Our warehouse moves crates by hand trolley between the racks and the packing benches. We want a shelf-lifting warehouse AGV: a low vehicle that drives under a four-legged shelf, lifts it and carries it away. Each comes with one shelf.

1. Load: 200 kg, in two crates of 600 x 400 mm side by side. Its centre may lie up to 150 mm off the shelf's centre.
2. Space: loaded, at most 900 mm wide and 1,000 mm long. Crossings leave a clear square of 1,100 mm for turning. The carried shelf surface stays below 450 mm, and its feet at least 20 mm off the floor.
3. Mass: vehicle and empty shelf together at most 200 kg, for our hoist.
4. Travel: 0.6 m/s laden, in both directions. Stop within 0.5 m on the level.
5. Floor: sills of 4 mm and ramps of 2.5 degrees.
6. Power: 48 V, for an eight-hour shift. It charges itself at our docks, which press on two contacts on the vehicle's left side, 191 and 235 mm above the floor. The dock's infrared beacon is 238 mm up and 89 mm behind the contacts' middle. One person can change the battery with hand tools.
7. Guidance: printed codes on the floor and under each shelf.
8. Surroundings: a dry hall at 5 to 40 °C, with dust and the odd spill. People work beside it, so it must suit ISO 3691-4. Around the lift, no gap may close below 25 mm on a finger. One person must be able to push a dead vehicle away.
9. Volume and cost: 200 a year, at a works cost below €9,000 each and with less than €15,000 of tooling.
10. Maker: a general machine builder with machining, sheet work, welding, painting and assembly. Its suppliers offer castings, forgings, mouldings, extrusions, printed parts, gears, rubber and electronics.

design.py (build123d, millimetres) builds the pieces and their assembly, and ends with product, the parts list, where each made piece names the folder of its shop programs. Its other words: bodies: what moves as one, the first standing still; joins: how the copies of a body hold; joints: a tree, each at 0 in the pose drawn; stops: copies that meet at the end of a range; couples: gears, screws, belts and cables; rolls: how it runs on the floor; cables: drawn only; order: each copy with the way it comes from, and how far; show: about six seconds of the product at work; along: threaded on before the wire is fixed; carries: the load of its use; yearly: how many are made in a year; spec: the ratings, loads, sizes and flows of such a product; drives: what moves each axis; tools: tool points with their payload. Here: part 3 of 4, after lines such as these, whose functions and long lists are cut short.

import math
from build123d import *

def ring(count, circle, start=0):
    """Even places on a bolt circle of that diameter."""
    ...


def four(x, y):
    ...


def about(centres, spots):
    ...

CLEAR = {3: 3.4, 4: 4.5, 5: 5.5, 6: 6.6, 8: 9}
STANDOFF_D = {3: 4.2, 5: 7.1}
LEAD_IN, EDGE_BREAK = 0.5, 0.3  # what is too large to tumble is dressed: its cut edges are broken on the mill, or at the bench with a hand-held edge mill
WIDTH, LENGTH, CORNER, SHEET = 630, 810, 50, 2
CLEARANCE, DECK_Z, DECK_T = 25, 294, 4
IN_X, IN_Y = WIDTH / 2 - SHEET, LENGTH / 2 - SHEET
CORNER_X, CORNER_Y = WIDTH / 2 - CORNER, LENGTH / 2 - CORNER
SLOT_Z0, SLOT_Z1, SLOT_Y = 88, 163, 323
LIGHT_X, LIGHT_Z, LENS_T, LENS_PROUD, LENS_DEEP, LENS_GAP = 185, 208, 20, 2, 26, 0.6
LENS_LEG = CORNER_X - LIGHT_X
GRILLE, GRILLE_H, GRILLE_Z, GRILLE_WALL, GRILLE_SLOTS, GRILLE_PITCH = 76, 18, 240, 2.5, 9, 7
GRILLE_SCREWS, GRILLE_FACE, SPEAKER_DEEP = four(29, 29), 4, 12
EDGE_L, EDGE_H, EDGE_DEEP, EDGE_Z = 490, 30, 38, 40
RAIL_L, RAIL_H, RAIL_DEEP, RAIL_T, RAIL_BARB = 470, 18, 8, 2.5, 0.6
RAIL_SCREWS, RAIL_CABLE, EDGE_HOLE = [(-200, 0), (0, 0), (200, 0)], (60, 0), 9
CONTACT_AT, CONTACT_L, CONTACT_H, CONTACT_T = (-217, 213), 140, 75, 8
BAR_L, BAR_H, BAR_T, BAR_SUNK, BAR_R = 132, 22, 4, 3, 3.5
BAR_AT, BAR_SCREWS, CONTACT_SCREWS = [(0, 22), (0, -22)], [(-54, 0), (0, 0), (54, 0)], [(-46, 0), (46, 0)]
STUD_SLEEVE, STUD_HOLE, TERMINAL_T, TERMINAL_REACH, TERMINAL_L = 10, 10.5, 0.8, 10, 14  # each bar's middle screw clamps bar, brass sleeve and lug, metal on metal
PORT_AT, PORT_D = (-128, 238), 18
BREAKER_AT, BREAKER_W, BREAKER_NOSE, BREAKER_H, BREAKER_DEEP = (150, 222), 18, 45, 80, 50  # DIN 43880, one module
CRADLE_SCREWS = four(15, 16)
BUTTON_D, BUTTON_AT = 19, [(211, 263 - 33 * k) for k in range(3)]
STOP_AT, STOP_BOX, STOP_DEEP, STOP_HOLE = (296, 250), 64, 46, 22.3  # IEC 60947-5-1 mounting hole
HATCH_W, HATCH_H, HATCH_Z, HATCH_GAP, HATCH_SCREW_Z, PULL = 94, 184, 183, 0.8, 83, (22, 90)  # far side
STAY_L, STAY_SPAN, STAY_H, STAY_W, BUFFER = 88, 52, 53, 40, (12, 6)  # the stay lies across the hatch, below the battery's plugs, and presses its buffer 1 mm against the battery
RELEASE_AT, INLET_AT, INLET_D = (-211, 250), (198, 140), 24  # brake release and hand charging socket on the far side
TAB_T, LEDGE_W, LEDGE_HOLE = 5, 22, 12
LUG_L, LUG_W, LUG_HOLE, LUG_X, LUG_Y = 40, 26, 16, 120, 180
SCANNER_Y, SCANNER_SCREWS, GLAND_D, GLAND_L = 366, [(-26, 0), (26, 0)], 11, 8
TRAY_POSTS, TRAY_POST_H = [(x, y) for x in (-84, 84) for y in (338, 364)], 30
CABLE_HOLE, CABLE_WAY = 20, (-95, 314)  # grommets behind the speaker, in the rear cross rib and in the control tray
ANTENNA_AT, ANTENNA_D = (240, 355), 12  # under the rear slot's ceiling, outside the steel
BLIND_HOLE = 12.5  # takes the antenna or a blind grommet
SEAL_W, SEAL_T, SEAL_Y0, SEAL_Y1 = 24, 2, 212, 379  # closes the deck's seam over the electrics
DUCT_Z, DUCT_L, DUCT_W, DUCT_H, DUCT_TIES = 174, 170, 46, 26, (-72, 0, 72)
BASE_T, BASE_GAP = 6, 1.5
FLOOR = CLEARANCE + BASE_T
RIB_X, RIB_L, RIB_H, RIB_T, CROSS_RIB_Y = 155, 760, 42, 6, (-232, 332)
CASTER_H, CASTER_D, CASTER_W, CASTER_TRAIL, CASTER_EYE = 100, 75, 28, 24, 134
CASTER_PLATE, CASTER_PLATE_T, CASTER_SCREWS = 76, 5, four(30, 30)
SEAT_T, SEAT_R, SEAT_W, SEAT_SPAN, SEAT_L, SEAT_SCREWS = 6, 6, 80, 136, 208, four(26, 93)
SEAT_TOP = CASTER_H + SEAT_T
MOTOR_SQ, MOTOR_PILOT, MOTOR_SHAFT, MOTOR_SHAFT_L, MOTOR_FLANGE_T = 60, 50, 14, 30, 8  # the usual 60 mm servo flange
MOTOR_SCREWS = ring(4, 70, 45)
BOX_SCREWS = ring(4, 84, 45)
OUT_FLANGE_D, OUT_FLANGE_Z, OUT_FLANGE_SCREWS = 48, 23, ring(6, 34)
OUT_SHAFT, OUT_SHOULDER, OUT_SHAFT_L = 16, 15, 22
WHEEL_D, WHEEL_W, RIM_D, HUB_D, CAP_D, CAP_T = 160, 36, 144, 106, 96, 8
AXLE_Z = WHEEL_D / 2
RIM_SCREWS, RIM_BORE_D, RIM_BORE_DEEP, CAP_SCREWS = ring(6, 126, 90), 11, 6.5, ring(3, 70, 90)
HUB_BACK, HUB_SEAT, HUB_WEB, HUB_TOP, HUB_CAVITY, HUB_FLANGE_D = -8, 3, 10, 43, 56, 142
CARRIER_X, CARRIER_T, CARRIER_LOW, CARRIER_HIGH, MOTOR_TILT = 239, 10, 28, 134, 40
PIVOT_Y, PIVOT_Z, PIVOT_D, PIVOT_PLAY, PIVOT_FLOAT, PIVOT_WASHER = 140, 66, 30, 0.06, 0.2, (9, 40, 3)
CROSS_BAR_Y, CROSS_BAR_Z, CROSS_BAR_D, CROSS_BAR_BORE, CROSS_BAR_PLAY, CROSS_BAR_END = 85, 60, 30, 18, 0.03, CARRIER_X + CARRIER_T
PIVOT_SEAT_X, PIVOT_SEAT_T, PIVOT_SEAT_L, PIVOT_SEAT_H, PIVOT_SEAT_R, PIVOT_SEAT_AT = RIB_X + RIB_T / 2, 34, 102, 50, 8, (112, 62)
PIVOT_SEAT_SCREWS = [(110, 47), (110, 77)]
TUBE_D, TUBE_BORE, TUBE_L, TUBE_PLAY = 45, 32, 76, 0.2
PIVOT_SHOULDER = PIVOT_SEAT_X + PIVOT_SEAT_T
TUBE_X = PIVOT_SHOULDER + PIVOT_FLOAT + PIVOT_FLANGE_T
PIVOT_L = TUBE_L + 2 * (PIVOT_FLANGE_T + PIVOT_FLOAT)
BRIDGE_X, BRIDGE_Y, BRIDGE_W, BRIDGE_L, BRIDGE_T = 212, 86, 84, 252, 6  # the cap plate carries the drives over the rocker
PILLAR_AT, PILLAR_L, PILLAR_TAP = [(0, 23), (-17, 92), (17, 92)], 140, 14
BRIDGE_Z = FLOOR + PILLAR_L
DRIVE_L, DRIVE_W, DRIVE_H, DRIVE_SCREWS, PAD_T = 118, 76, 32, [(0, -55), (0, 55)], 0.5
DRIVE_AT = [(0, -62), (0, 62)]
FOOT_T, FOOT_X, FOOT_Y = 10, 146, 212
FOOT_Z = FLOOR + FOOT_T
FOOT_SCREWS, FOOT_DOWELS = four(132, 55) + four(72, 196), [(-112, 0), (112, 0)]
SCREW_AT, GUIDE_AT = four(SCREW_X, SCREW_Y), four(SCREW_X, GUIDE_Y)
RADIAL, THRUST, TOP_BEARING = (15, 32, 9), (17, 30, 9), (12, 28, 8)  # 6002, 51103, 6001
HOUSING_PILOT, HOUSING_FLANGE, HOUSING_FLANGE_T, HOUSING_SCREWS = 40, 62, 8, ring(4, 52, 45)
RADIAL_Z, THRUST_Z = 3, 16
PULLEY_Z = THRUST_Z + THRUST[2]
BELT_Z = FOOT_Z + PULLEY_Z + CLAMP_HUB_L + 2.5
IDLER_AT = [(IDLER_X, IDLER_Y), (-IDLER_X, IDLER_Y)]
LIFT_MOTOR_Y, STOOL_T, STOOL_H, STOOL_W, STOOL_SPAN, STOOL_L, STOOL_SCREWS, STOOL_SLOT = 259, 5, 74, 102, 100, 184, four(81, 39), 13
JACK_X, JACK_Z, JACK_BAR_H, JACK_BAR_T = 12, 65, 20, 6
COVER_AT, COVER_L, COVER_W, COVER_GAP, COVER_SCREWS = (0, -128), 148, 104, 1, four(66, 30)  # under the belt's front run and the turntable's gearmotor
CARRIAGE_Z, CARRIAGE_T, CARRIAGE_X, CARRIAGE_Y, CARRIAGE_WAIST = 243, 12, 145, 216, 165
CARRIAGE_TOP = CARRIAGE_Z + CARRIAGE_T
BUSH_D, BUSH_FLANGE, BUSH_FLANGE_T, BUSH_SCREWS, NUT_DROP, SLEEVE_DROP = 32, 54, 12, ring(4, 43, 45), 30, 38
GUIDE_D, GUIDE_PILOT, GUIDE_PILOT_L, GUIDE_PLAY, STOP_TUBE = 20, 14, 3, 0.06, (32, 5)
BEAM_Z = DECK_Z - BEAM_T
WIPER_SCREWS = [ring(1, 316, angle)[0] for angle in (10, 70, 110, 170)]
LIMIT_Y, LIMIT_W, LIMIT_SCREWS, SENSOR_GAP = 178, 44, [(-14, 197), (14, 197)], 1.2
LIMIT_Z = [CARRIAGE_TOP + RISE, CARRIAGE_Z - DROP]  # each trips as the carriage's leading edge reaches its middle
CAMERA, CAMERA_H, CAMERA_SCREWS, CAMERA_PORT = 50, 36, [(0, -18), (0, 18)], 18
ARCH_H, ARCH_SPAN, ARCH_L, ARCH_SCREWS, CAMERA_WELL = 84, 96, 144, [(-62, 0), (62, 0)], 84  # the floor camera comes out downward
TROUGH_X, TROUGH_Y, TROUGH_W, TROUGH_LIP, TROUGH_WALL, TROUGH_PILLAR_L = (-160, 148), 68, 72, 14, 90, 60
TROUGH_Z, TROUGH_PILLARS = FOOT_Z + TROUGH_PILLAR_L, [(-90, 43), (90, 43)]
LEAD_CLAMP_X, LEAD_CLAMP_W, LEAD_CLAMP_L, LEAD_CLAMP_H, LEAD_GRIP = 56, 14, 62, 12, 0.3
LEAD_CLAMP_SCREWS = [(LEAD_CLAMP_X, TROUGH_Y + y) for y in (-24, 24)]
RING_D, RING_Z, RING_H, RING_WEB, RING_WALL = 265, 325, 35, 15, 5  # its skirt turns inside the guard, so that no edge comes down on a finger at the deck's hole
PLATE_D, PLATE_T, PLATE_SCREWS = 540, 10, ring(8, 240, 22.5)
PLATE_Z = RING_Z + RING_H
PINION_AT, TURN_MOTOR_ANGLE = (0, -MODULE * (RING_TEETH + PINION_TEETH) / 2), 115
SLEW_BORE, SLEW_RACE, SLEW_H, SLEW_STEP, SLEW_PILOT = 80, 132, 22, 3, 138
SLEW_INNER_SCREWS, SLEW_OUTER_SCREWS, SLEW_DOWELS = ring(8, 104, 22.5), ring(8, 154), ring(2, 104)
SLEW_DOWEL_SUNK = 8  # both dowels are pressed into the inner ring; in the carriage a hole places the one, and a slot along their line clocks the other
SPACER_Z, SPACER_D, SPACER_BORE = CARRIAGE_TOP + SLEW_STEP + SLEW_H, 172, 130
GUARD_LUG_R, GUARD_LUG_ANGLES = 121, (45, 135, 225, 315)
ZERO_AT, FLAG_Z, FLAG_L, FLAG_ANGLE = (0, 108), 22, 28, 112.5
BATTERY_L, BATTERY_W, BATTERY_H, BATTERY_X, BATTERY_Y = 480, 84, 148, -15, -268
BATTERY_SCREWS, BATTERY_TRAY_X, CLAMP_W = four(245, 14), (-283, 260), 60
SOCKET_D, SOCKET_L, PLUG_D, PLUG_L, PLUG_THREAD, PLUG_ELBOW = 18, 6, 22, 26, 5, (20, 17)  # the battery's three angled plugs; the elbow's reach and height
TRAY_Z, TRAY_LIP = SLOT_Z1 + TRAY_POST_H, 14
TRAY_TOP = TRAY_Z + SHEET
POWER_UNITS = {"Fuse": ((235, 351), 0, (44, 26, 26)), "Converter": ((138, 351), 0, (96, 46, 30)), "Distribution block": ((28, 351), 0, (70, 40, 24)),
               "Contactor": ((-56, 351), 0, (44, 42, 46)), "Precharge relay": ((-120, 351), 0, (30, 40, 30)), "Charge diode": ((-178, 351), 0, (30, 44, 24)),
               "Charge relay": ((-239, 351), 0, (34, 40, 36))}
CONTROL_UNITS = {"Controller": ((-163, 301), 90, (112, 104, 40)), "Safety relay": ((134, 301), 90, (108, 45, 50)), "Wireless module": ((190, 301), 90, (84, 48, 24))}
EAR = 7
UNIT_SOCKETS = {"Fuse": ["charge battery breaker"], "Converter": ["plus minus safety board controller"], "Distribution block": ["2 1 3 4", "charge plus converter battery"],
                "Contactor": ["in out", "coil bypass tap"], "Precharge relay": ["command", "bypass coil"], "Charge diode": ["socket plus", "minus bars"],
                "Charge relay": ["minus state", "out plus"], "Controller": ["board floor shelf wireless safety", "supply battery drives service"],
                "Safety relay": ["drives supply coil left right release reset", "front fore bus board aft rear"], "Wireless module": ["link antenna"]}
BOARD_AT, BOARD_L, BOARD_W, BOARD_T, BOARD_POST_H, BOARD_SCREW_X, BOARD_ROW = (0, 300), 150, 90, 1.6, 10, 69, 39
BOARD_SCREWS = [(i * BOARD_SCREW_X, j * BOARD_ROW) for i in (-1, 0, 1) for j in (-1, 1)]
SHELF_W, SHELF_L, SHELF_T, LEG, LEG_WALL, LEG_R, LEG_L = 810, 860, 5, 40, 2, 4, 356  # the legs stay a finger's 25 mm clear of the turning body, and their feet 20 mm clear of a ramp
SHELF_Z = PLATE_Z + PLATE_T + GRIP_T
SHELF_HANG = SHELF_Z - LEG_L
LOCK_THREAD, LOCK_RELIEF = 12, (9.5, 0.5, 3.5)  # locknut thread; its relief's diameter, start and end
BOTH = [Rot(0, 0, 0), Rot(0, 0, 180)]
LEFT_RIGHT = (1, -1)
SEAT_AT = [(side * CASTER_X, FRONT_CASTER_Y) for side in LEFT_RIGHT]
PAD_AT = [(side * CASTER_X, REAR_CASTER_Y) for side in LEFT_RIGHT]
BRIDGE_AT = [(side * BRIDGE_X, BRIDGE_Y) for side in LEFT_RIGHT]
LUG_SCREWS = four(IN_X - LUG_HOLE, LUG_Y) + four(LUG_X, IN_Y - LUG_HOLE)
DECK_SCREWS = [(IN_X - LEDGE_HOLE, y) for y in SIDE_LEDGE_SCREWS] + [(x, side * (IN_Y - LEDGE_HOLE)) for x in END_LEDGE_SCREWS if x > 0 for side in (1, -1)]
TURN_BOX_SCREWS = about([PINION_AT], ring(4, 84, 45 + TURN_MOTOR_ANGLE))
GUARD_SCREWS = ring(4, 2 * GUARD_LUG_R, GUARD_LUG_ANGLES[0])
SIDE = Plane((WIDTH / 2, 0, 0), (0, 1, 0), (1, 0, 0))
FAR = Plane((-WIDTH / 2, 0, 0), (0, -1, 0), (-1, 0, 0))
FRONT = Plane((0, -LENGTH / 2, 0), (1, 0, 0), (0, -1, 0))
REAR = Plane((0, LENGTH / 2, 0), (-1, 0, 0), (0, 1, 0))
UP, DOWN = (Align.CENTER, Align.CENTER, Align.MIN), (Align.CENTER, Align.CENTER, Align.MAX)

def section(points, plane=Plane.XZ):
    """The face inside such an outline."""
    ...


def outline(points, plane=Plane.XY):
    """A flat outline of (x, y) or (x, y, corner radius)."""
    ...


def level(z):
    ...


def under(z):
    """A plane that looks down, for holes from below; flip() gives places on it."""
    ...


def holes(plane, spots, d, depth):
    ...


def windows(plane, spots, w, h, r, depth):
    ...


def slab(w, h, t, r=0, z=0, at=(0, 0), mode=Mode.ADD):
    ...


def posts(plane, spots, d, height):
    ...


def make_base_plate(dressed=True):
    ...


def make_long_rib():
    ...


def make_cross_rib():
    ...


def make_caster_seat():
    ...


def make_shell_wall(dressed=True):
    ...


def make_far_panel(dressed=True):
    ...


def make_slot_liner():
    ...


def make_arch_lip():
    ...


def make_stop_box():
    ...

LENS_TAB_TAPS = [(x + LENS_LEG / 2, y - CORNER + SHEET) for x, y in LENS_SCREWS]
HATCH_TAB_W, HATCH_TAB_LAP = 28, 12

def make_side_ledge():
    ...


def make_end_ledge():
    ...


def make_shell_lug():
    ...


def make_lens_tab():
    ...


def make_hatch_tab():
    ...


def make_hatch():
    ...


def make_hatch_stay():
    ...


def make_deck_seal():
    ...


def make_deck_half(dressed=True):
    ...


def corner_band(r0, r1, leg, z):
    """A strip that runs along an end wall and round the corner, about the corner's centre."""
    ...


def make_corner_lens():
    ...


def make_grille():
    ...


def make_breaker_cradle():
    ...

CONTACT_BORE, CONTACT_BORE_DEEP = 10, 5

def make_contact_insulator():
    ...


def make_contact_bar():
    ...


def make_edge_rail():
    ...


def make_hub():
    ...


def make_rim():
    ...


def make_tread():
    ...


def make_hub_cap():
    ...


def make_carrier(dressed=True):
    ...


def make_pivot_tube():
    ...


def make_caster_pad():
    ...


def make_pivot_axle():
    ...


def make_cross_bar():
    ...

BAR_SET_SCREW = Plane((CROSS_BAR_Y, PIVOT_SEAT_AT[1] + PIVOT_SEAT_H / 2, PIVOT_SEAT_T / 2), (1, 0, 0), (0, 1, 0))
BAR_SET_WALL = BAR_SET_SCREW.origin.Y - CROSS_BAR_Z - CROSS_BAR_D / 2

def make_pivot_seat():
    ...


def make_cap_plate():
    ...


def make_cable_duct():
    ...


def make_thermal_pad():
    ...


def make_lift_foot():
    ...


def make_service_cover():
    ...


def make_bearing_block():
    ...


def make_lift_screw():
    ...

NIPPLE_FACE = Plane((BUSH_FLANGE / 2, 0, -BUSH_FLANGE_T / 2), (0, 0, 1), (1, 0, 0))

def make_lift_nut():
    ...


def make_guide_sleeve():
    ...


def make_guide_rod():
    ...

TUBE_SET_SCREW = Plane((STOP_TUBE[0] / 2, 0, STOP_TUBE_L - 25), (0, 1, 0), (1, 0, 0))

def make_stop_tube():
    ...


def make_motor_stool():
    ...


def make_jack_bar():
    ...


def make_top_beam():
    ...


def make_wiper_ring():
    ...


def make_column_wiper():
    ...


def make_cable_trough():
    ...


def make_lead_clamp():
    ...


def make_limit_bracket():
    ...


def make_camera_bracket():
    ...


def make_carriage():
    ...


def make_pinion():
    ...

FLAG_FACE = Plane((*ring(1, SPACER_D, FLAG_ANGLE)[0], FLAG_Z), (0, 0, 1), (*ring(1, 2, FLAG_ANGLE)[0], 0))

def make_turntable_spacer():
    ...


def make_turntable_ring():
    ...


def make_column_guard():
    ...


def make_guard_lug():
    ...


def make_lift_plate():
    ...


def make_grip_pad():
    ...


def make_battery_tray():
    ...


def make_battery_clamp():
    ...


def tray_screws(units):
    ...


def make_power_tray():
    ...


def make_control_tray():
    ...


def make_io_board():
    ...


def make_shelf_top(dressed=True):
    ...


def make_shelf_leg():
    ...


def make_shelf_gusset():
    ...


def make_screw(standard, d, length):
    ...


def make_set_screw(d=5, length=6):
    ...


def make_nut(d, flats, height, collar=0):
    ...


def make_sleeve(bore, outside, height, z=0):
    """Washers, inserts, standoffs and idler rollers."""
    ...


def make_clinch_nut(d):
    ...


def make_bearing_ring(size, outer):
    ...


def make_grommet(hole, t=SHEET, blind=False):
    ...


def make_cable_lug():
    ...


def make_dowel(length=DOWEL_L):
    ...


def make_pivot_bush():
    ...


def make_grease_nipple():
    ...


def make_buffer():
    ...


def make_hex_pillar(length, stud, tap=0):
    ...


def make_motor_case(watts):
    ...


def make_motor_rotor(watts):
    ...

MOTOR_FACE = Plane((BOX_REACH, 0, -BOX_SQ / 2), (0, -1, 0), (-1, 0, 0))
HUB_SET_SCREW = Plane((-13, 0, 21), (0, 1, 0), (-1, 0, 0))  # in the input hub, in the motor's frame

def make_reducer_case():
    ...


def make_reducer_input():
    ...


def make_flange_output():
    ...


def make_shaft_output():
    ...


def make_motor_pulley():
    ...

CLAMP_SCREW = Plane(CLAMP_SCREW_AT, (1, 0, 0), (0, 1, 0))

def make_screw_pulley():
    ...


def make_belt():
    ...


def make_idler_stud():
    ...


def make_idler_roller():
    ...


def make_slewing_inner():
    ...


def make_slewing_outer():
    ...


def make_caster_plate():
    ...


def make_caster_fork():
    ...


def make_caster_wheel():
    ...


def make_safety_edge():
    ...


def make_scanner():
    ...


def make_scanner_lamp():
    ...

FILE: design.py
def make_light_strip():
    r = CORNER + LENS_PROUD - LENS_DEEP
    with BuildPart() as p:
        extrude(corner_band(r - 2, r, LENS_LEG - 4, -5), 10, dir=(0, 0, 1))
    return p.part


def make_speaker():
    with BuildPart() as p:
        revolve(section([(0, 0), (28, 0), (28, -3), (14, -8), (14, -SPEAKER_DEEP), (0, -SPEAKER_DEEP)]), Axis.Z)
    return p.part


def make_panel_body(d, bezel, proud, length, eye=0):
    """A threaded barrel with its bezel on z = 0 and its plug socket behind."""
    with BuildPart() as p:
        revolve(section([(0, -length - 8), (d / 2 - 3, -length - 8), (d / 2 - 3, -length), (d / 2, -length), (d / 2, 0), (bezel / 2, 0), (bezel / 2, proud, 0.8), (0, proud)]), Axis.Z)
        if eye:
            revolve(section([(eye, proud - 1), (bezel / 2 - 1.5, proud - 1), (bezel / 2 - 1.5, proud), (eye, proud)]), Axis.Z, mode=Mode.SUBTRACT)
    return p.part


def make_stop_mushroom():
    with BuildPart() as p:
        revolve(section([(0, 8), (11, 8), (11, 16), (20, 18), (20, 27, 0, 4), (0, 30)]), Axis.Z)
    return p.part


def make_breaker():
    with BuildPart() as p:
        slab(BREAKER_W, BREAKER_H, BREAKER_DEEP - 10, 0, -BREAKER_DEEP)
        slab(BREAKER_W, BREAKER_H - 16, 10, 0, -10)
        slab(BREAKER_W, BREAKER_NOSE, SHEET + 1)
        for side in (1, -1):
            holes(Plane((0, side * BREAKER_H / 2, -28), (1, 0, 0), (0, side, 0)), [(0, 0)], 8, 2)
    return p.part


def make_breaker_toggle():
    with BuildPart() as p:
        extrude(outline([(-14, 0), (2, 0), (2, 7, 1), (-3, 7, 1)], Plane.YZ), 6, both=True)
    return p.part


def make_flush_pull():
    w, h = PULL
    with BuildPart() as p:
        slab(w + 8, h + 8, 1.5, 4)
        half = [(w / 2 - 0.1, 0), (w / 2 - 0.1, -SHEET - 0.1), (w / 2 + 0.5, -SHEET - 0.1), (w / 2 - 1, -12)]
        extrude(section(half + [(-x, z) for x, z in half[::-1]]), h / 2 - 2, both=True)
        windows(level(1.5), [(0, 0)], w - 4, h - 8, 2, 12)
    return p.part


def make_proximity_sensor(length):
    """Its face lies on z = 0 and looks up."""
    with BuildPart() as p:
        revolve(section([(0, -length), (3, -length), (3, 5 - length), (4, 5 - length), (4, 0, 0.4), (0, 0)]), Axis.Z)
    return p.part


def make_camera():
    with BuildPart() as p:
        slab(CAMERA, CAMERA, CAMERA_H, 6)
        revolve(section([(0, CAMERA_H), (15, CAMERA_H), (15, CAMERA_H + 12, 1), (11, CAMERA_H + 12), (10, CAMERA_H + 9), (0, CAMERA_H + 9)]), Axis.Z)
        posts(level(CAMERA_H), ring(8, 40, 22.5), 5, 2)  # ring light
        posts(under(0), [(0, 0)], 12, 6)
        holes(under(0), CAMERA_SCREWS, 4, 10)
    return p.part


BATTERY_END = Plane((-BATTERY_L / 2, 0, 0), (0, -1, 0), (-1, 0, 0))  # faces the hatch

BATTERY_SOCKETS = {word: (26 * (1 - k), BATTERY_H - 14) for k, word in enumerate(("plus", "minus", "bus"))}


def make_battery():
    with BuildPart() as p:
        Box(BATTERY_L, BATTERY_W, BATTERY_H, align=UP)
        fillet(p.edges(), 4)
        slab(BATTERY_L, 44, 4, mode=Mode.SUBTRACT)  # leaves two skids, which pass the tray's screws
        posts(BATTERY_END, BATTERY_SOCKETS.values(), SOCKET_D, SOCKET_L)
        for turn in BOTH:  # grips
            windows(turn * Plane.YZ.offset(BATTERY_L / 2).location, [(0, BATTERY_H - 42)], 64, 24, 8, 20)
    return p.part


def make_battery_plug():
    reach, height = PLUG_ELBOW
    with BuildPart() as p:
        revolve(section([(SOCKET_D / 2, 0), (PLUG_D / 2, 0, LEAD_IN), (PLUG_D / 2, PLUG_L, 1), (0, PLUG_L), (0, PLUG_THREAD), (SOCKET_D / 2, PLUG_THREAD)]), Axis.Z)
        posts(Plane((0, 0, height), (1, 0, 0), (0, 1, 0)), [(0, 0)], 14, reach)
    return p.part


# sockets on a drive's lid: supply, motor and brake, encoder, and the chain of CAN, torque-off and brake supply, in and out
DRIVE_SOCKETS = {"supply": (-22, -34), "motor": (22, -34), "encoder": (22, -10), "in": (-22, 10), "out": (-22, 34)}


def make_servo_drive():
    with BuildPart() as p:
        slab(DRIVE_W, DRIVE_L, 3, 2)
        slab(DRIVE_W, DRIVE_L - 18, DRIVE_H - 9, 3, 3)
        for spot in DRIVE_SOCKETS.values():
            slab(20, 14, 6, 1, DRIVE_H - 6, spot)
        holes(level(3), DRIVE_SCREWS, CLEAR[4], 3)
    return p.part


def unit_sockets(name):
    """Where the leads plug into a tray unit, in its own frame."""
    length, width, _ = {**POWER_UNITS, **CONTROL_UNITS}[name][2]
    rows = [row.split() for row in UNIT_SOCKETS[name]]
    return {word: (length * ((i + 0.5) / len(row) - 0.5), width * ((j + 0.5) / len(rows) - 0.5)) for j, row in enumerate(rows) for i, word in enumerate(row)}


def make_tray_unit(name):
    length, width, height = {**POWER_UNITS, **CONTROL_UNITS}[name][2]
    with BuildPart() as p:
        slab(length + 4 * EAR - 2, 16, 3, 3)
        slab(length, width, height - 5, 14 if name == "Contactor" else 3)
        if name in ("Converter", "Controller"):  # cooling ribs
            for side in (1, -1):
                windows(level(height - 5), [(k * 8, side * width / 2) for k in range(-5, 6)], 4, 6, 0, height - 9)
        for spot in unit_sockets(name).values():
            slab(10, 10, 6, 1, height - 6, spot)
        holes(level(3), ring(2, length + 2 * EAR), CLEAR[4], 3)
    return p.part


# ================================================================ places
OVER = Rot(180, 0, 0)


def on(frames, spots=((0, 0),), z=0, then=Location()):
    """Places at spots on each frame, z above it."""
    frames = frames if isinstance(frames, list) else [frames]
    return [(f.location if isinstance(f, Plane) else f) * Pos(x, y, z) * then for f in frames for x, y in spots]


HOME = Location()
ENDS = [FRONT, REAR]
RAILS = on(ENDS, [(0, EDGE_Z)])
STOP_BOXES = on(SIDE, [STOP_AT], -SHEET) + on(FAR, [(-STOP_AT[0], STOP_AT[1])], -SHEET)
CONTACT = on(SIDE, [CONTACT_AT])
STUDS = on(CONTACT, BAR_AT, CONTACT_T - BAR_SUNK, OVER)
HATCH = on(FAR, [(-BATTERY_Y, HATCH_Z)])
STAY = on(HATCH, z=-SHEET, then=OVER * Rot(0, 0, 90))
BREAKER = on(SIDE, [BREAKER_AT], -SHEET)
BUTTONS = on(SIDE, BUTTON_AT)
GRILLE_AT = on(FRONT, [(0, GRILLE_Z)])
SCANNERS = on(BOTH[::-1], [(0, SCANNER_Y)], SLOT_Z0)
LAMPS = on(BOTH, [(CORNER_X, CORNER_Y)], LIGHT_Z) + on(BOTH, [(-CORNER_X, CORNER_Y)], LIGHT_Z, Rot(0, 180, 0))
LENS_TABS = on(BOTH, [(side * (CORNER_X - LENS_LEG / 2), IN_Y) for side in (1, -1)], LIGHT_Z - LENS_T / 2 - TAB_T)
SEATS = on(HOME, SEAT_AT, FLOOR)
CASTERS = on(HOME, SEAT_AT + PAD_AT)
CARRIERS = [turn * Plane((CARRIER_X, 0, 0), (0, 1, 0), (1, 0, 0)).location for turn in BOTH]  # each looks outward from its carrier's inner face
PIVOTS = [frame * Pos(side * PIVOT_Y, PIVOT_Z, -CARRIER_X) for frame, side in zip(CARRIERS, LEFT_RIGHT)]
PIVOT_TUBES = on(PIVOTS, z=TUBE_X)
PIVOT_SEATS = [Plane((x, 0, 0), (0, 1, 0), (1, 0, 0)).location for x in (PIVOT_SEAT_X, -PIVOT_SHOULDER)]
WHEEL_BOXES = [frame * Pos(0, AXLE_Z, 0) * Rot(0, 0, angle) for frame, angle in zip(CARRIERS, (180 - MOTOR_TILT, MOTOR_TILT))]
HUBS = on(CARRIERS, [(0, AXLE_Z)], OUT_FLANGE_Z)
BRIDGES = on(HOME, BRIDGE_AT, BRIDGE_Z)
STOOL = on(HOME, [(0, LIFT_MOTOR_Y)], FOOT_Z)
LIFT_BOX = on(STOOL, z=STOOL_H, then=OVER)
TURN_BOX = on(HOME, [PINION_AT], CARRIAGE_Z, Rot(0, 0, TURN_MOTOR_ANGLE))
TURN_SHAFT = on(HOME, [PINION_AT], CARRIAGE_Z, Rot(0, 0, 90))
MOTORS = on(WHEEL_BOXES + LIFT_BOX + TURN_BOX, then=MOTOR_FACE.location)
MOTOR_CASES = [motor * Rot(0, 0, turn) for motor, turn in zip(MOTORS, (90, 90, 180, 0))]  # their sockets face free room: the wheel motors' the side walls, the turntable motor's the middle
SCREWS, GUIDES = ([Pos(x, y, FOOT_Z) * BOTH[x < 0] for x, y in spots] for spots in (SCREW_AT, GUIDE_AT))
NUTS, SLEEVES = (on(frames, z=CARRIAGE_Z - FOOT_Z) for frames in (SCREWS, GUIDES))
SCREW_PULLEYS = [Pos(x, y, FOOT_Z + PULLEY_Z) * Rot(0, 0, -math.copysign(90, x)) for x, y in SCREW_AT]
DRIVES = on(BRIDGES[0], DRIVE_AT, BRIDGE_T + PAD_T, BOTH[1]) + on(BRIDGES[1], DRIVE_AT[::-1], BRIDGE_T + PAD_T)
CAMERA_BRACKET = on(HOME, z=FLOOR - SHEET)
COVER = on(HOME, [COVER_AT], FLOOR - SHEET)
CAMERAS = on(CAMERA_BRACKET, z=ARCH_H - SHEET, then=OVER) + on(HOME, z=CARRIAGE_TOP)
LIMITS = on(Plane.XZ, [(0, z) for z in LIMIT_Z], -LIMIT_Y)
BATTERY_TRAY = on(HOME, [(0, BATTERY_Y)], SEAT_TOP)
BATTERY = on(BATTERY_TRAY, [(BATTERY_X, 0)], SHEET)
LEAD_CLAMPS = [Pos(0, 0, TROUGH_Z + SHEET), Pos(2 * LEAD_CLAMP_X, 0, CARRIAGE_Z) * Rot(0, 180, 0)]
TRAYS = on(BOTH[::-1], z=TRAY_Z)
UNITS = {name: frame * Pos(*spot, SHEET) * Rot(0, 0, turn) for frame, units in zip(TRAYS, (POWER_UNITS, CONTROL_UNITS)) for name, (spot, turn, _) in units.items()}
BOARD = on(HOME, [BOARD_AT], TRAY_Z + BOARD_POST_H)
LEG_AT = four((SHELF_W - LEG) / 2, (SHELF_L - LEG) / 2)

AT = {
    "Base plate": [Pos(0, 0, CLEARANCE)],
    "Long rib": [Plane((x, 0, FLOOR), (0, 1, 0), (1, 0, 0)).location for x in (RIB_X, -RIB_X)],
    "Cross rib": on(HOME, [(0, y) for y in CROSS_RIB_Y], FLOOR, Rot(90, 0, 0)),
    "Foot dowel": on(HOME, FOOT_DOWELS, CLEARANCE),
    "Caster seat": SEATS,
    "Seat screw": on(SEATS, SEAT_SCREWS, SEAT_T),
    "Caster plate": CASTERS,
    "Caster fork": CASTERS,
    "Caster wheel": on(CASTERS, [(0, CASTER_TRAIL)], CASTER_D / 2, Rot(0, 90, 0)),
    "Caster screw": on(CASTERS, CASTER_SCREWS, CASTER_H - CASTER_PLATE_T, OVER),

    "Shell wall": [HOME],
    "Far panel": [HOME],
    "Slot liner": BOTH[::-1],
    "Arch lip": on([SIDE, FAR], [(0, AXLE_Z)], -SHEET),
    "Stop box": STOP_BOXES,
    "Side ledge": on([Rot(0, 0, -90), Rot(0, 0, 90)], [(0, IN_X)], DECK_Z - TAB_T),
    "End ledge": on(BOTH, [(0, IN_Y)], DECK_Z - TAB_T),
    "Shell lug": on([Rot(0, 0, -90), Rot(0, 0, 90)], [(-LUG_Y, IN_X), (LUG_Y, IN_X)], FLOOR) + on(BOTH, [(-LUG_X, IN_Y), (LUG_X, IN_Y)], FLOOR),
    "Lens tab": LENS_TABS,
    "Hatch tab": on([HATCH[0] * turn for turn in BOTH], [(0, HATCH_H / 2 + HATCH_TAB_LAP)], -SHEET - TAB_T),
    "Cable duct": on(BOTH, [(IN_X - DUCT_W / 2, 0)], DUCT_Z),
    "Shell screw": on(HOME, LUG_SCREWS, CLEARANCE, OVER),
    "Hatch": HATCH,
    "Hatch stay": STAY,
    "Battery buffer": on(STAY, z=STAY_H, then=OVER),
    "Hatch pull": HATCH,
    "Hatch screw": on(HATCH, ring(2, 2 * HATCH_SCREW_Z, 90)),
    "Deck half": on(BOTH, z=DECK_Z),
    "Deck seal": on(BOTH, z=DECK_Z - SEAL_T),
    "Deck screw": on(BOTH, DECK_SCREWS, DECK_Z + DECK_T),
    "Corner lens": LAMPS,
    "Light strip": LAMPS,
    "Lens screw": on(LENS_TABS, LENS_TAB_TAPS, TAB_T + LENS_T),
    "Grille": GRILLE_AT,
    "Grille insert": on(GRILLE_AT, GRILLE_SCREWS, 0, OVER),
    "Grille screw": on(GRILLE_AT, GRILLE_SCREWS, -SHEET, OVER),
    "Speaker": on(GRILLE_AT, z=GRILLE_H - GRILLE_FACE),
    "Edge rail": RAILS,
    "Rail nut": on(RAILS, RAIL_SCREWS, -SHEET, OVER),
    "Rail screw": on(RAILS, RAIL_SCREWS, RAIL_T),
    "Safety edge": RAILS,
    "Edge grommet": on(RAILS, [RAIL_CABLE], -SHEET, OVER),
    "Scanner": SCANNERS,
    "Scanner lamp": on([s * Plane((0, 31, 0), (-1, 0, 0), (0, 1, 0)).location for s in SCANNERS], [(-24, 7), (-17, 14), (-10, 7)]),
    "Scanner screw": on(SCANNERS, SCANNER_SCREWS, -SHEET, OVER),
    "Contact insulator": CONTACT,
    "Contact bar": on(CONTACT, BAR_AT, CONTACT_T - BAR_SUNK),
    "Bar screw": on(CONTACT, about(BAR_AT, BAR_SCREWS[::2]), CONTACT_T - BAR_SUNK + BAR_T),
    "Terminal screw": on(CONTACT, BAR_AT, CONTACT_T - BAR_SUNK + BAR_T),
    "Bar nut": on(CONTACT, about(BAR_AT, BAR_SCREWS[::2]), 0, OVER),
    "Terminal sleeve": STUDS,
    "Cable lug": on(STUDS, z=STUD_SLEEVE),
    "Terminal nut": on(STUDS, z=STUD_SLEEVE + TERMINAL_T),
    "Contact nut": on(CONTACT, CONTACT_SCREWS, -SHEET, OVER),
    "Contact screw": on(CONTACT, CONTACT_SCREWS, CONTACT_T - CONTACT_BORE_DEEP),
    "Docking sensor": on(SIDE, [PORT_AT]),
    "Docking sensor nut": on(SIDE, [PORT_AT], -SHEET, OVER),
    "Breaker": BREAKER,
    "Breaker toggle": on(BREAKER, z=SHEET + 1),
    "Breaker cradle": BREAKER,
    "Cradle screw": on(BREAKER, CRADLE_SCREWS, SHEET),
    "Push button": BUTTONS,
    "Start lamp": BUTTONS[:1],
    "Halt lamp": BUTTONS[1:2],
    "Reset lamp": BUTTONS[2:],
    "Release switch": on(FAR, [RELEASE_AT]),
    "Button nut": on(BUTTONS + on(FAR, [RELEASE_AT]), z=-SHEET, then=OVER),
    "Charge socket": on(FAR, [INLET_AT]),
    "Charge socket nut": on(FAR, [INLET_AT], -SHEET, OVER),
    "Stop button": on(STOP_BOXES, z=-STOP_DEEP),
    "Stop mushroom": on(STOP_BOXES, z=-STOP_DEEP),
    "Stop button nut": on(STOP_BOXES, z=-STOP_DEEP - SHEET, then=OVER),
    "Tray standoff": on(BOTH[::-1], TRAY_POSTS, SLOT_Z1),
    "Antenna": on(HOME, [ANTENNA_AT], SLOT_Z1, OVER),
    "Antenna nut": on(HOME, [ANTENNA_AT], SLOT_Z1 + SHEET),
    "Blind grommet": on(BOTH[1], [ANTENNA_AT], SLOT_Z1 + SHEET) + on(REAR, [(-JACK_X, JACK_Z)]),
    "Rib grommet": on(Plane.XZ, [(CABLE_WAY[0], FLOOR + RIB_H / 2)], RIB_T / 2 - CROSS_RIB_Y[1]),

    "Cross bar": on(Plane.YZ, [(CROSS_BAR_Y, CROSS_BAR_Z)]),
    "Pivot seat": PIVOT_SEATS,
    "Pivot seat screw": on(PIVOT_SEATS[0], PIVOT_SEAT_SCREWS, PIVOT_SEAT_T) + on(PIVOT_SEATS[1], PIVOT_SEAT_SCREWS, 0, OVER),
    "Bar set screw": on(PIVOT_SEATS, then=BAR_SET_SCREW.offset(10 - BAR_SET_WALL).location),
    "Pivot axle": on(PIVOTS, z=PIVOT_SHOULDER),
    "Pivot washer": on(PIVOTS, z=PIVOT_SHOULDER + PIVOT_L),
    "Pivot screw": on(PIVOTS, z=PIVOT_SHOULDER + PIVOT_L + PIVOT_WASHER[2]),
    "Carrier": [CARRIERS[0], Pos(-2 * CARRIER_X - CARRIER_T, 0, 0) * CARRIERS[0]],
    "Pivot tube": PIVOT_TUBES,
    "Pivot bush": [place for tube in PIVOT_TUBES for place in (tube * OVER, tube * Pos(0, 0, TUBE_L))],
    "Caster pad": on(HOME, PAD_AT, CASTER_H),
    "Cap pillar": on(BRIDGES, PILLAR_AT, -PILLAR_L),
    "Cap plate": BRIDGES,
    "Cap screw": on(BRIDGES, PILLAR_AT, BRIDGE_T),
    "Wheel reducer": WHEEL_BOXES,
    "Wheel reducer input": MOTORS[:2],
    "Wheel reducer output": on(HUBS, z=-OUT_FLANGE_Z),
    "Wheel reducer screw": on(WHEEL_BOXES, BOX_SCREWS, CARRIER_T),
    "Motor 400 W": MOTOR_CASES[:2],
    "Rotor 400 W": MOTORS[:2],
    "Motor 200 W": MOTOR_CASES[2:],
    "Rotor 200 W": MOTORS[2:],
    "Input set screw": on(MOTORS, then=HUB_SET_SCREW.location),
    "Motor screw": on(MOTORS, MOTOR_SCREWS, -MOTOR_FLANGE_T, OVER),
    "Hub": HUBS,
    "Hub screw": on(HUBS, OUT_FLANGE_SCREWS, HUB_WEB),
    "Rim": on(HUBS, z=HUB_SEAT),
    "Tread": on(HUBS, z=HUB_SEAT),
    "Rim screw": on(HUBS, RIM_SCREWS, HUB_SEAT + WHEEL_W - RIM_BORE_DEEP),
    "Hub cap": on(HUBS, z=HUB_TOP),
    "Hub cap screw": on(HUBS, CAP_SCREWS, HUB_TOP + CAP_T),
    "Thermal pad": on(DRIVES, z=-PAD_T),
    "Servo drive": DRIVES,
    "Drive screw": on(DRIVES, DRIVE_SCREWS, 3),

    "Lift foot": [Pos(0, 0, FLOOR)],
    "Foot screw": on(HOME, FOOT_SCREWS, CLEARANCE, OVER),
    "Bearing block": SCREWS,
    "Bearing block screw": on(SCREWS, HOUSING_SCREWS, HOUSING_FLANGE_T),
    "Foot bearing inner": on(SCREWS, z=RADIAL_Z),
    "Foot bearing outer": on(SCREWS, z=RADIAL_Z),
    "Thrust bearing seat": on(SCREWS, z=THRUST_Z),
    "Thrust bearing race": on(SCREWS, z=THRUST_Z),
    "Lift screw": SCREWS,
    "Screw pulley": SCREW_PULLEYS,
    "Pulley screw": on(SCREW_PULLEYS, then=CLAMP_SCREW.location),
    "Locknut": on(SCREWS, z=RADIAL_Z, then=OVER),
    "Top bearing inner": on(HOME, SCREW_AT, BEAM_Z),
    "Top bearing outer": on(HOME, SCREW_AT, BEAM_Z),
    "Belt": [Pos(0, 0, BELT_Z)],
    "Idler stud": on(HOME, IDLER_AT, FOOT_Z),
    "Idler roller": on(HOME, IDLER_AT, FOOT_Z),
    "Motor stool": STOOL,
    "Jack bar": on(Plane.XZ, [(0, JACK_Z)], -LIFT_MOTOR_Y - STOOL_W / 2),
    "Jack screw": on(Plane.XZ, [(JACK_X, JACK_Z)], -CROSS_RIB_Y[1] - RIB_T / 2, OVER),
    "Stool screw": on(STOOL, STOOL_SCREWS, STOOL_T + 1.6),
    "Stool washer": on(STOOL, STOOL_SCREWS, STOOL_T),
    "Lift reducer": LIFT_BOX,
    "Lift reducer input": MOTORS[2:3],
    "Lift reducer output": LIFT_BOX,
    "Lift reducer screw": on(LIFT_BOX, BOX_SCREWS, STOOL_T),
    "Motor pulley": on(LIFT_BOX, z=OUT_SHOULDER),
    "Shaft washer": on(LIFT_BOX + TURN_SHAFT, z=OUT_SHOULDER + OUT_SHAFT_L),
    "Shaft screw": on(LIFT_BOX + TURN_SHAFT, z=OUT_SHOULDER + OUT_SHAFT_L + 1.5),  # only keeps pulley and pinion on: their keys carry the torque
    "Guide rod": on(HOME, GUIDE_AT, FOOT_Z),
    "Guide foot screw": on(HOME, GUIDE_AT, FLOOR, OVER),
    "Guide top screw": on(HOME, GUIDE_AT, DECK_Z),
    "Stop tube": GUIDES,
    "Tube set screw": on(GUIDES, then=TUBE_SET_SCREW.offset(GUIDE_D / 2 + 6 - STOP_TUBE[0] / 2).location),
    "Top beam": on(BOTH, z=BEAM_Z),
    "Wiper ring": on(BOTH, z=BEAM_Z - SHEET),
    "Column wiper": on(BOTH, z=BEAM_Z),
    "Wiper screw": on(BOTH, WIPER_SCREWS, BEAM_Z - SHEET, OVER),
    "Trough pillar": on(HOME, TROUGH_PILLARS, FOOT_Z),
    "Cable trough": [Pos(0, 0, TROUGH_Z)],
    "Trough screw": on(HOME, TROUGH_PILLARS, TROUGH_Z + SHEET),
    "Trough nut": on(HOME, LEAD_CLAMP_SCREWS, TROUGH_Z, OVER),
    "Lead clamp": LEAD_CLAMPS,
    "Lead clamp screw": on(LEAD_CLAMPS, LEAD_CLAMP_SCREWS, LEAD_CLAMP_H),
    "Limit bracket": [Pos(0, 0, BEAM_Z)],
    "Limit bracket screw": on(HOME, LIMIT_SCREWS, BEAM_Z - SHEET, OVER),
    "Limit sensor": on(LIMITS, z=LIMIT_Y - CARRIAGE_WAIST - SENSOR_GAP),
    "Limit sensor nut": on(LIMITS) + on(LIMITS, z=-SHEET, then=OVER),
    "Service cover": COVER,
    "Cover screw": on(COVER, COVER_SCREWS, 0, OVER),
    "Camera bracket": CAMERA_BRACKET,
    "Camera bracket screw": on(CAMERA_BRACKET, ARCH_SCREWS, 0, OVER),
    "Camera": CAMERAS,
    "Floor camera screw": on(CAMERAS[:1], CAMERA_SCREWS, -SHEET, OVER),
    "Shelf camera screw": on(CAMERAS[1:], CAMERA_SCREWS, -CARRIAGE_T, OVER),

    "Carriage": [Pos(0, 0, CARRIAGE_Z)],
    "Lift nut": NUTS,
    "Lift nut screw": on(HOME, about(SCREW_AT, BUSH_SCREWS), CARRIAGE_TOP),
    "Guide sleeve": SLEEVES,
    "Grease nipple": on(NUTS + SLEEVES, then=NIPPLE_FACE.location),
    "Sleeve screw": on(HOME, about(GUIDE_AT, BUSH_SCREWS), CARRIAGE_TOP),
    "Turn reducer": TURN_BOX,
    "Turn reducer input": MOTORS[3:],
    "Turn reducer output": TURN_SHAFT,
    "Turn reducer screw": on(HOME, TURN_BOX_SCREWS, CARRIAGE_TOP),
    "Pinion": on(TURN_SHAFT, z=OUT_SHOULDER),
    "Slewing inner ring": [Pos(0, 0, CARRIAGE_TOP)],
    "Slewing gear ring": [Pos(0, 0, CARRIAGE_TOP)],
    "Slewing dowel": on(HOME, SLEW_DOWELS, CARRIAGE_TOP + SLEW_DOWEL_SUNK, OVER),
    "Slewing screw": on(HOME, SLEW_INNER_SCREWS, CARRIAGE_TOP + SLEW_H - 9),
    "Zero sensor": on(HOME, [ZERO_AT], SPACER_Z + FLAG_Z - 6 - SENSOR_GAP),
    "Zero sensor nut": on(HOME, [ZERO_AT], CARRIAGE_TOP) + on(HOME, [ZERO_AT], CARRIAGE_Z, OVER),
    "Column guard": [Pos(0, 0, CARRIAGE_TOP)],
    "Guard lug": on([Rot(0, 0, a) for a in GUARD_LUG_ANGLES], z=CARRIAGE_TOP),
    "Guard screw": on(HOME, GUARD_SCREWS, CARRIAGE_TOP + TAB_T),
    "Turntable spacer": [Pos(0, 0, SPACER_Z)],
    "Zero flag": [Pos(0, 0, SPACER_Z) * FLAG_FACE.location],
    "Turntable ring": [Pos(0, 0, RING_Z)],
    "Ring screw": on(HOME, SLEW_OUTER_SCREWS, PLATE_Z),
    "Lift plate": [Pos(0, 0, PLATE_Z)],
    "Plate screw": on(HOME, PLATE_SCREWS, PLATE_Z + PLATE_T),
    "Grip pad": on([Rot(0, 0, 90 * k) for k in range(4)], z=PLATE_Z + PLATE_T),

    "Battery tray": BATTERY_TRAY,
    "Battery": BATTERY,
    "Battery plug": on(BATTERY[0] * BATTERY_END.location, BATTERY_SOCKETS.values(), SOCKET_L - PLUG_THREAD),
    "Battery clamp": on(BATTERY_TRAY, z=SHEET),
    "Battery screw": on(BATTERY_TRAY, [s for s in BATTERY_SCREWS if s[0] > 0], 2 * SHEET),
    "Battery tray screw": on(BATTERY_TRAY, [s for s in BATTERY_SCREWS if s[0] < 0], SHEET),
    "Power tray": TRAYS[:1],
    "Control tray": TRAYS[1:],
    "Tray screw": on(TRAYS, TRAY_POSTS, SHEET),
    **{name: [place] for name, place in UNITS.items()},
    "Unit nut": on(TRAYS[:1], tray_screws(POWER_UNITS), 0, OVER) + on(TRAYS[1:], tray_screws(CONTROL_UNITS), 0, OVER),
    "Unit screw": on(TRAYS[:1], tray_screws(POWER_UNITS), SHEET + 3) + on(TRAYS[1:], tray_screws(CONTROL_UNITS), SHEET + 3),
    "Grommet": on(GRILLE_AT, z=-SHEET, then=OVER) + on(HOME, [CABLE_WAY], TRAY_TOP),
    "IO board": BOARD,
    "Board standoff": on(BOARD, BOARD_SCREWS, -BOARD_POST_H),
    "Board screw": on(BOARD, BOARD_SCREWS, BOARD_T),

    "Shelf top": [Pos(0, 0, SHELF_Z)],
    "Shelf leg": on(HOME, LEG_AT, SHELF_HANG),
    "Shelf gusset": [Pos(x, y - math.copysign(LEG / 2, y), SHELF_Z) * Rot(0, 0, -math.copysign(90, y)) * Rot(90, 0, 0) for x, y in LEG_AT],
}

# standard, thread and length of each screw; all that go into metal take medium-strength threadlocker, but for the terminals and those at the acrylic lenses
FASTENERS = {
    "Seat screw": ("ISO4762", 6, 12), "Caster screw": ("ISO4762", 6, 12), "Shell screw": ("ISO10642", 5, 12), "Hatch screw": ("ISO7380", 4, 8), "Deck screw": ("ISO10642", 5, 10),
    "Lens screw": ("ISO4762", 4, 25), "Grille screw": ("ISO7380", 4, 10), "Rail screw": ("ISO7380", 4, 8), "Scanner screw": ("ISO7380", 4, 8), "Bar screw": ("ISO10642", 5, 16),
    "Contact screw": ("ISO4762", 5, 8), "Cradle screw": ("TAPPING", 2.9, 9.5), "Pivot screw": ("ISO7380", 8, 20), "Cap screw": ("ISO10642", 6, 16), "Pulley screw": ("ISO4762", 5, 16),
    "Wheel reducer screw": ("ISO7380", 6, 20), "Motor screw": ("ISO4762", 5, 16), "Hub screw": ("ISO4762", 6, 20), "Rim screw": ("ISO4762", 6, 40), "Hub cap screw": ("ISO10642", 4, 16),
    "Drive screw": ("ISO4762", 4, 10), "Foot screw": ("ISO10642", 6, 16), "Bearing block screw": ("ISO4762", 5, 16), "Stool screw": ("ISO4762", 6, 16), "Lift reducer screw": ("ISO4762", 6, 16),
    "Shaft screw": ("ISO7380", 5, 12), "Guide foot screw": ("ISO10642", 8, 20), "Guide top screw": ("ISO10642", 8, 25), "Limit bracket screw": ("ISO4762", 4, 10),
    "Camera bracket screw": ("ISO7380", 5, 10), "Floor camera screw": ("ISO4762", 4, 10), "Shelf camera screw": ("ISO4762", 4, 20), "Lift nut screw": ("ISO4762", 5, 20),
    "Sleeve screw": ("ISO4762", 5, 20), "Turn reducer screw": ("ISO10642", 6, 25), "Slewing screw": ("ISO4762", 8, 25), "Guard screw": ("ISO4762", 5, 12), "Ring screw": ("ISO10642", 8, 100),
    "Plate screw": ("ISO10642", 8, 25), "Battery screw": ("ISO7380", 5, 8), "Tray screw": ("ISO4762", 5, 12), "Unit screw": ("ISO4762", 4, 8), "Board screw": ("ISO4762", 3, 6),
    "Jack screw": ("ISO4762", 6, 35), "Battery tray screw": ("ISO7380", 5, 6), "Terminal screw": ("ISO10642", 5, 20), "Cover screw": ("ISO7380", 4, 10),
    "Pivot seat screw": ("ISO4762", 6, 40), "Wiper screw": ("ISO7380", 4, 10), "Trough screw": ("ISO7380", 6, 12), "Lead clamp screw": ("ISO4762", 4, 20),
}


def placed(name, piece=None):
    piece = make_screw(*FASTENERS[name]) if piece is None else piece
    return [place * piece for place in AT[name]]


if __name__ == "__main__":
    reducer, reducer_input, shaft_output, lamp_ring = make_reducer_case(), make_reducer_input(), make_shaft_output(), make_sleeve(8, 19, 1.3, 1)
    assembly = Compound(children=[
        *placed("Base plate", make_base_plate()),  # Base plate
        *placed("Long rib", make_long_rib()),  # Long rib
        *placed("Cross rib", make_cross_rib()),  # Cross rib
        *placed("Foot dowel", make_dowel()),  # Foot dowel
        *placed("Caster seat", make_caster_seat()),  # Caster seat
        *placed("Seat screw"),  # Seat screw
        *placed("Caster plate", make_caster_plate()),  # Caster plate
        *placed("Caster fork", make_caster_fork()),  # Caster fork
        *placed("Caster wheel", make_caster_wheel()),  # Caster wheel
        *placed("Caster screw"),  # Caster screw
        *placed("Shell wall", make_shell_wall()),  # Shell wall
        *placed("Far panel", make_far_panel()),  # Far panel
        *placed("Slot liner", make_slot_liner()),  # Slot liner
        *placed("Arch lip", make_arch_lip()),  # Arch lip
        *placed("Stop box", make_stop_box()),  # Stop box
        *placed("Side ledge", make_side_ledge()),  # Side ledge
        *placed("End ledge", make_end_ledge()),  # End ledge
        *placed("Shell lug", make_shell_lug()),  # Shell lug
        *placed("Lens tab", make_lens_tab()),  # Lens tab
        *placed("Hatch tab", make_hatch_tab()),  # Hatch tab
        *placed("Cable duct", make_cable_duct()),  # Cable duct
        *placed("Shell screw"),  # Shell screw

        *placed("Hatch", make_hatch()),  # Hatch
        *placed("Hatch stay", make_hatch_stay()),  # Hatch stay
        *placed("Battery buffer", make_buffer()),  # Battery buffer
        *placed("Hatch pull", make_flush_pull()),  # Hatch pull
        *placed("Hatch screw"),  # Hatch screw
        *placed("Deck half", make_deck_half()),  # Deck half
        *placed("Deck seal", make_deck_seal()),  # Deck seal
        *placed("Deck screw"),  # Deck screw
        *placed("Corner lens", make_corner_lens()),  # Corner lens
        *placed("Light strip", make_light_strip()),  # Light strip
        *placed("Lens screw"),  # Lens screw
        *placed("Grille", make_grille()),  # Grille
        *placed("Grille insert", make_sleeve(4, 5, 8, -8)),  # Grille insert
        *placed("Grille screw"),  # Grille screw
        *placed("Speaker", make_speaker()),  # Speaker
        *placed("Edge rail", make_edge_rail()),  # Edge rail
        *placed("Rail nut", make_clinch_nut(4)),  # Rail nut
        *placed("Rail screw"),  # Rail screw
        *placed("Safety edge", make_safety_edge()),  # Safety edge
        *placed("Scanner", make_scanner()),  # Scanner
        *placed("Scanner lamp", make_scanner_lamp()),  # Scanner lamp
        *placed("Scanner screw"),  # Scanner screw
        *placed("Contact insulator", make_contact_insulator()),  # Contact insulator
        *placed("Contact bar", make_contact_bar()),  # Contact bar
        *placed("Bar screw"),  # Bar screw
        *placed("Terminal screw"),  # Terminal screw
        *placed("Bar nut", make_nut(5, 8, 4.7)),  # Bar nut
        *placed("Terminal sleeve", make_sleeve(5.3, 10, STUD_SLEEVE)),  # Terminal sleeve
        *placed("Cable lug", make_cable_lug()),  # Cable lug
        *placed("Terminal nut", make_nut(5, 8, 4.7)),  # Terminal nut
        *placed("Contact nut", make_clinch_nut(5)),  # Contact nut
        *placed("Contact screw"),  # Contact screw
        *placed("Docking sensor", make_panel_body(PORT_D, 20, 1.5, 24)),  # Docking sensor
        *placed("Docking sensor nut", make_nut(PORT_D, 22, 4)),  # Docking sensor nut
        *placed("Breaker", make_breaker()),  # Breaker
        *placed("Breaker toggle", make_breaker_toggle()),  # Breaker toggle
        *placed("Breaker cradle", make_breaker_cradle()),  # Breaker cradle
        *placed("Cradle screw"),  # Cradle screw
        *placed("Push button", make_panel_body(BUTTON_D, 22, 2, 26, 4)),  # Push button
        *placed("Start lamp", lamp_ring),  # Start lamp
        *placed("Halt lamp", lamp_ring),  # Halt lamp
        *placed("Reset lamp", lamp_ring),  # Reset lamp
        *placed("Release switch", make_panel_body(BUTTON_D, 22, 4, 26)),  # Release switch
        *placed("Button nut", make_nut(BUTTON_D, 22, 4)),  # Button nut
        *placed("Charge socket", make_panel_body(INLET_D, 32, 3, 20)),  # Charge socket
        *placed("Charge socket nut", make_nut(INLET_D, 30, 5)),  # Charge socket nut
        *placed("Stop button", make_panel_body(22, 30, 8, 28)),  # Stop button
        *placed("Stop mushroom", make_stop_mushroom()),  # Stop mushroom
        *placed("Stop button nut", make_nut(22, 27, 5)),  # Stop button nut
        *placed("Tray standoff", make_sleeve(5, STANDOFF_D[5], TRAY_POST_H)),  # Tray standoff
        *placed("Antenna", make_panel_body(ANTENNA_D, 40, 10, 8)),  # Antenna
        *placed("Antenna nut", make_nut(ANTENNA_D, 17, 4)),  # Antenna nut
        *placed("Blind grommet", make_grommet(BLIND_HOLE, blind=True)),  # Blind grommet
        *placed("Rib grommet", make_grommet(CABLE_HOLE, RIB_T)),  # Rib grommet
        *placed("Cross bar", make_cross_bar()),  # Cross bar
        *placed("Pivot seat", make_pivot_seat()),  # Pivot seat
        *placed("Pivot seat screw"),  # Pivot seat screw
        *placed("Bar set screw", make_set_screw(6, 10)),  # Bar set screw
        *placed("Pivot axle", make_pivot_axle()),  # Pivot axle
        *placed("Pivot washer", make_sleeve(*PIVOT_WASHER)),  # Pivot washer
        *placed("Pivot screw"),  # Pivot screw
        *placed("Carrier", make_carrier()),  # Carrier
        *placed("Pivot tube", make_pivot_tube()),  # Pivot tube
        *placed("Pivot bush", make_pivot_bush()),  # Pivot bush
        *placed("Caster pad", make_caster_pad()),  # Caster pad
        *placed("Cap pillar", make_hex_pillar(PILLAR_L, BASE_T, PILLAR_TAP)),  # Cap pillar
        *placed("Cap plate", make_cap_plate()),  # Cap plate
        *placed("Cap screw"),  # Cap screw
        *placed("Wheel reducer", reducer),  # Wheel reducer
        *placed("Wheel reducer input", reducer_input),  # Wheel reducer input
        *placed("Wheel reducer output", make_flange_output()),  # Wheel reducer output
        *placed("Wheel reducer screw"),  # Wheel reducer screw
        *placed("Motor 400 W", make_motor_case(400)),  # Motor 400 W
        *placed("Rotor 400 W", make_motor_rotor(400)),  # Rotor 400 W
        *placed("Motor 200 W", make_motor_case(200)),  # Motor 200 W
        *placed("Rotor 200 W", make_motor_rotor(200)),  # Rotor 200 W
        *placed("Input set screw", make_set_screw()),  # Input set screw
        *placed("Motor screw"),  # Motor screw
        *placed("Hub", make_hub()),  # Hub
        *placed("Hub screw"),  # Hub screw
        *placed("Rim", make_rim()),  # Rim
        *placed("Tread", make_tread()),  # Tread
        *placed("Rim screw"),  # Rim screw
        *placed("Hub cap", make_hub_cap()),  # Hub cap
        *placed("Hub cap screw"),  # Hub cap screw
        *placed("Thermal pad", make_thermal_pad()),  # Thermal pad
        *placed("Servo drive", make_servo_drive()),  # Servo drive
        *placed("Drive screw"),  # Drive screw
        *placed("Lift foot", make_lift_foot()),  # Lift foot
        *placed("Foot screw"),  # Foot screw
        *placed("Bearing block", make_bearing_block()),  # Bearing block
        *placed("Bearing block screw"),  # Bearing block screw
        *placed("Foot bearing inner", make_bearing_ring(RADIAL, False)),  # Foot bearing inner
        *placed("Foot bearing outer", make_bearing_ring(RADIAL, True)),  # Foot bearing outer
        *placed("Thrust bearing seat", make_sleeve(THRUST[0] + 1, THRUST[1], 3)),  # Thrust bearing seat
        *placed("Thrust bearing race", make_sleeve(THRUST[0], THRUST[1] - 0.2, THRUST[2] - 3, 3)),  # Thrust bearing race
        *placed("Lift screw", make_lift_screw()),  # Lift screw
        *placed("Screw pulley", make_screw_pulley()),  # Screw pulley
        *placed("Pulley screw"),  # Pulley screw
        *placed("Locknut", make_nut(LOCK_THREAD, 18, 10.8, 3.6)),  # Locknut
        *placed("Top bearing inner", make_bearing_ring(TOP_BEARING, False)),  # Top bearing inner
        *placed("Top bearing outer", make_bearing_ring(TOP_BEARING, True)),  # Top bearing outer
        *placed("Belt", make_belt()),  # Belt
        *placed("Idler stud", make_idler_stud()),  # Idler stud
        *placed("Idler roller", make_idler_roller()),  # Idler roller
        *placed("Motor stool", make_motor_stool()),  # Motor stool
        *placed("Jack bar", make_jack_bar()),  # Jack bar
        *placed("Jack screw"),  # Jack screw
        *placed("Stool screw"),  # Stool screw
        *placed("Stool washer", make_sleeve(6.4, 12, 1.6)),  # Stool washer
        *placed("Lift reducer", reducer),  # Lift reducer
        *placed("Lift reducer input", reducer_input),  # Lift reducer input
        *placed("Lift reducer output", shaft_output),  # Lift reducer output
        *placed("Lift reducer screw"),  # Lift reducer screw
        *placed("Motor pulley", make_motor_pulley()),  # Motor pulley
        *placed("Shaft washer", make_sleeve(5.3, 25, 1.5)),  # Shaft washer
        *placed("Shaft screw"),  # Shaft screw
        *placed("Guide rod", make_guide_rod()),  # Guide rod
        *placed("Guide foot screw"),  # Guide foot screw
        *placed("Guide top screw"),  # Guide top screw
        *placed("Stop tube", make_stop_tube()),  # Stop tube
        *placed("Tube set screw", make_set_screw()),  # Tube set screw
        *placed("Top beam", make_top_beam()),  # Top beam
        *placed("Wiper ring", make_wiper_ring()),  # Wiper ring
        *placed("Column wiper", make_column_wiper()),  # Column wiper
        *placed("Wiper screw"),  # Wiper screw
        *placed("Trough pillar", make_hex_pillar(TROUGH_PILLAR_L, FOOT_T - 1, PILLAR_TAP)),  # Trough pillar
        *placed("Cable trough", make_cable_trough()),  # Cable trough
        *placed("Trough screw"),  # Trough screw
        *placed("Trough nut", make_clinch_nut(4)),  # Trough nut
        *placed("Lead clamp", make_lead_clamp()),  # Lead clamp
        *placed("Lead clamp screw"),  # Lead clamp screw
        *placed("Limit bracket", make_limit_bracket()),  # Limit bracket
        *placed("Limit bracket screw"),  # Limit bracket screw
        *placed("Limit sensor", make_proximity_sensor(36)),  # Limit sensor
        *placed("Limit sensor nut", make_nut(8, 13, 4)),  # Limit sensor nut
        *placed("Service cover", make_service_cover()),  # Service cover
        *placed("Cover screw"),  # Cover screw
        *placed("Camera bracket", make_camera_bracket()),  # Camera bracket
        *placed("Camera bracket screw"),  # Camera bracket screw
        *placed("Camera", make_camera()),  # Camera
        *placed("Floor camera screw"),  # Floor camera screw
        *placed("Shelf camera screw"),  # Shelf camera screw
        *placed("Carriage", make_carriage()),  # Carriage
        *placed("Lift nut", make_lift_nut()),  # Lift nut
        *placed("Lift nut screw"),  # Lift nut screw
        *placed("Guide sleeve", make_guide_sleeve()),  # Guide sleeve
        *placed("Grease nipple", make_grease_nipple()),  # Grease nipple
        *placed("Sleeve screw"),  # Sleeve screw
        *placed("Turn reducer", reducer),  # Turn reducer
        *placed("Turn reducer input", reducer_input),  # Turn reducer input
        *placed("Turn reducer output", shaft_output),  # Turn reducer output
        *placed("Turn reducer screw"),  # Turn reducer screw
        *placed("Pinion", make_pinion()),  # Pinion
        *placed("Slewing inner ring", make_slewing_inner()),  # Slewing inner ring
        *placed("Slewing gear ring", make_slewing_outer()),  # Slewing gear ring
        *placed("Slewing dowel", make_dowel()),  # Slewing dowel
        *placed("Slewing screw"),  # Slewing screw
        *placed("Zero sensor", make_proximity_sensor(62)),  # Zero sensor
        *placed("Zero sensor nut", make_nut(8, 13, 4)),  # Zero sensor nut
        *placed("Column guard", make_column_guard()),  # Column guard
        *placed("Guard lug", make_guard_lug()),  # Guard lug
        *placed("Guard screw"),  # Guard screw
        *placed("Turntable spacer", make_turntable_spacer()),  # Turntable spacer
        *placed("Zero flag", make_hex_pillar(FLAG_L, 10)),  # Zero flag
        *placed("Turntable ring", make_turntable_ring()),  # Turntable ring
        *placed("Ring screw"),  # Ring screw
        *placed("Lift plate", make_lift_plate()),  # Lift plate
        *placed("Plate screw"),  # Plate screw
        *placed("Grip pad", make_grip_pad()),  # Grip pad
        *placed("Battery tray", make_battery_tray()),  # Battery tray
        *placed("Battery", make_battery()),  # Battery
        *placed("Battery plug", make_battery_plug()),  # Battery plug
        *placed("Battery clamp", make_battery_clamp()),  # Battery clamp
        *placed("Battery screw"),  # Battery screw
        *placed("Battery tray screw"),  # Battery tray screw
        *placed("Power tray", make_power_tray()),  # Power tray
        *placed("Control tray", make_control_tray()),  # Control tray
        *placed("Tray screw"),  # Tray screw
        *placed("Converter", make_tray_unit("Converter")),  # Converter
        *placed("Contactor", make_tray_unit("Contactor")),  # Contactor
        *placed("Precharge relay", make_tray_unit("Precharge relay")),  # Precharge relay
        *placed("Fuse", make_tray_unit("Fuse")),  # Fuse
        *placed("Distribution block", make_tray_unit("Distribution block")),  # Distribution block
        *placed("Charge relay", make_tray_unit("Charge relay")),  # Charge relay
        *placed("Charge diode", make_tray_unit("Charge diode")),  # Charge diode
        *placed("Controller", make_tray_unit("Controller")),  # Controller
        *placed("Safety relay", make_tray_unit("Safety relay")),  # Safety relay
        *placed("Wireless module", make_tray_unit("Wireless module")),  # Wireless module
        *placed("Unit nut", make_clinch_nut(4)),  # Unit nut
        *placed("Unit screw"),  # Unit screw
        *placed("Grommet", make_grommet(CABLE_HOLE)),  # Grommet
        *placed("Edge grommet", make_grommet(EDGE_HOLE)),  # Edge grommet
        *placed("IO board", make_io_board()),  # IO board
        *placed("Board standoff", make_sleeve(3, STANDOFF_D[3], BOARD_POST_H)),  # Board standoff
        *placed("Board screw"),  # Board screw
        *placed("Shelf top", make_shelf_top()),  # Shelf top
        *placed("Shelf leg", make_shelf_leg()),  # Shelf leg
        *placed("Shelf gusset", make_shelf_gusset()),  # Shelf gusset
    ])


# ================================================================ the product
def every(*names):
    return [f"{name}-{k + 1}" for name in names for k in range(len(AT[name]))]


def share(k, count, *names):
    """The copies that belong to the k-th of count like units."""
    return [copy for name in names for copy in every(name)[k * len(AT[name]) // count:(k + 1) * len(AT[name]) // count]]


def place_of(copy):
    name, _, number = copy.rpartition("-")
    return AT[name][int(number) - 1]


def point(place, x=0, y=0, z=0):
    return [round(v, 3) for v in (place * Pos(x, y, z)).position]


def way(place, x=0, y=0, z=1):
    return [round(b - a, 6) for a, b in zip(place.position, (place * Pos(x, y, z)).position)]
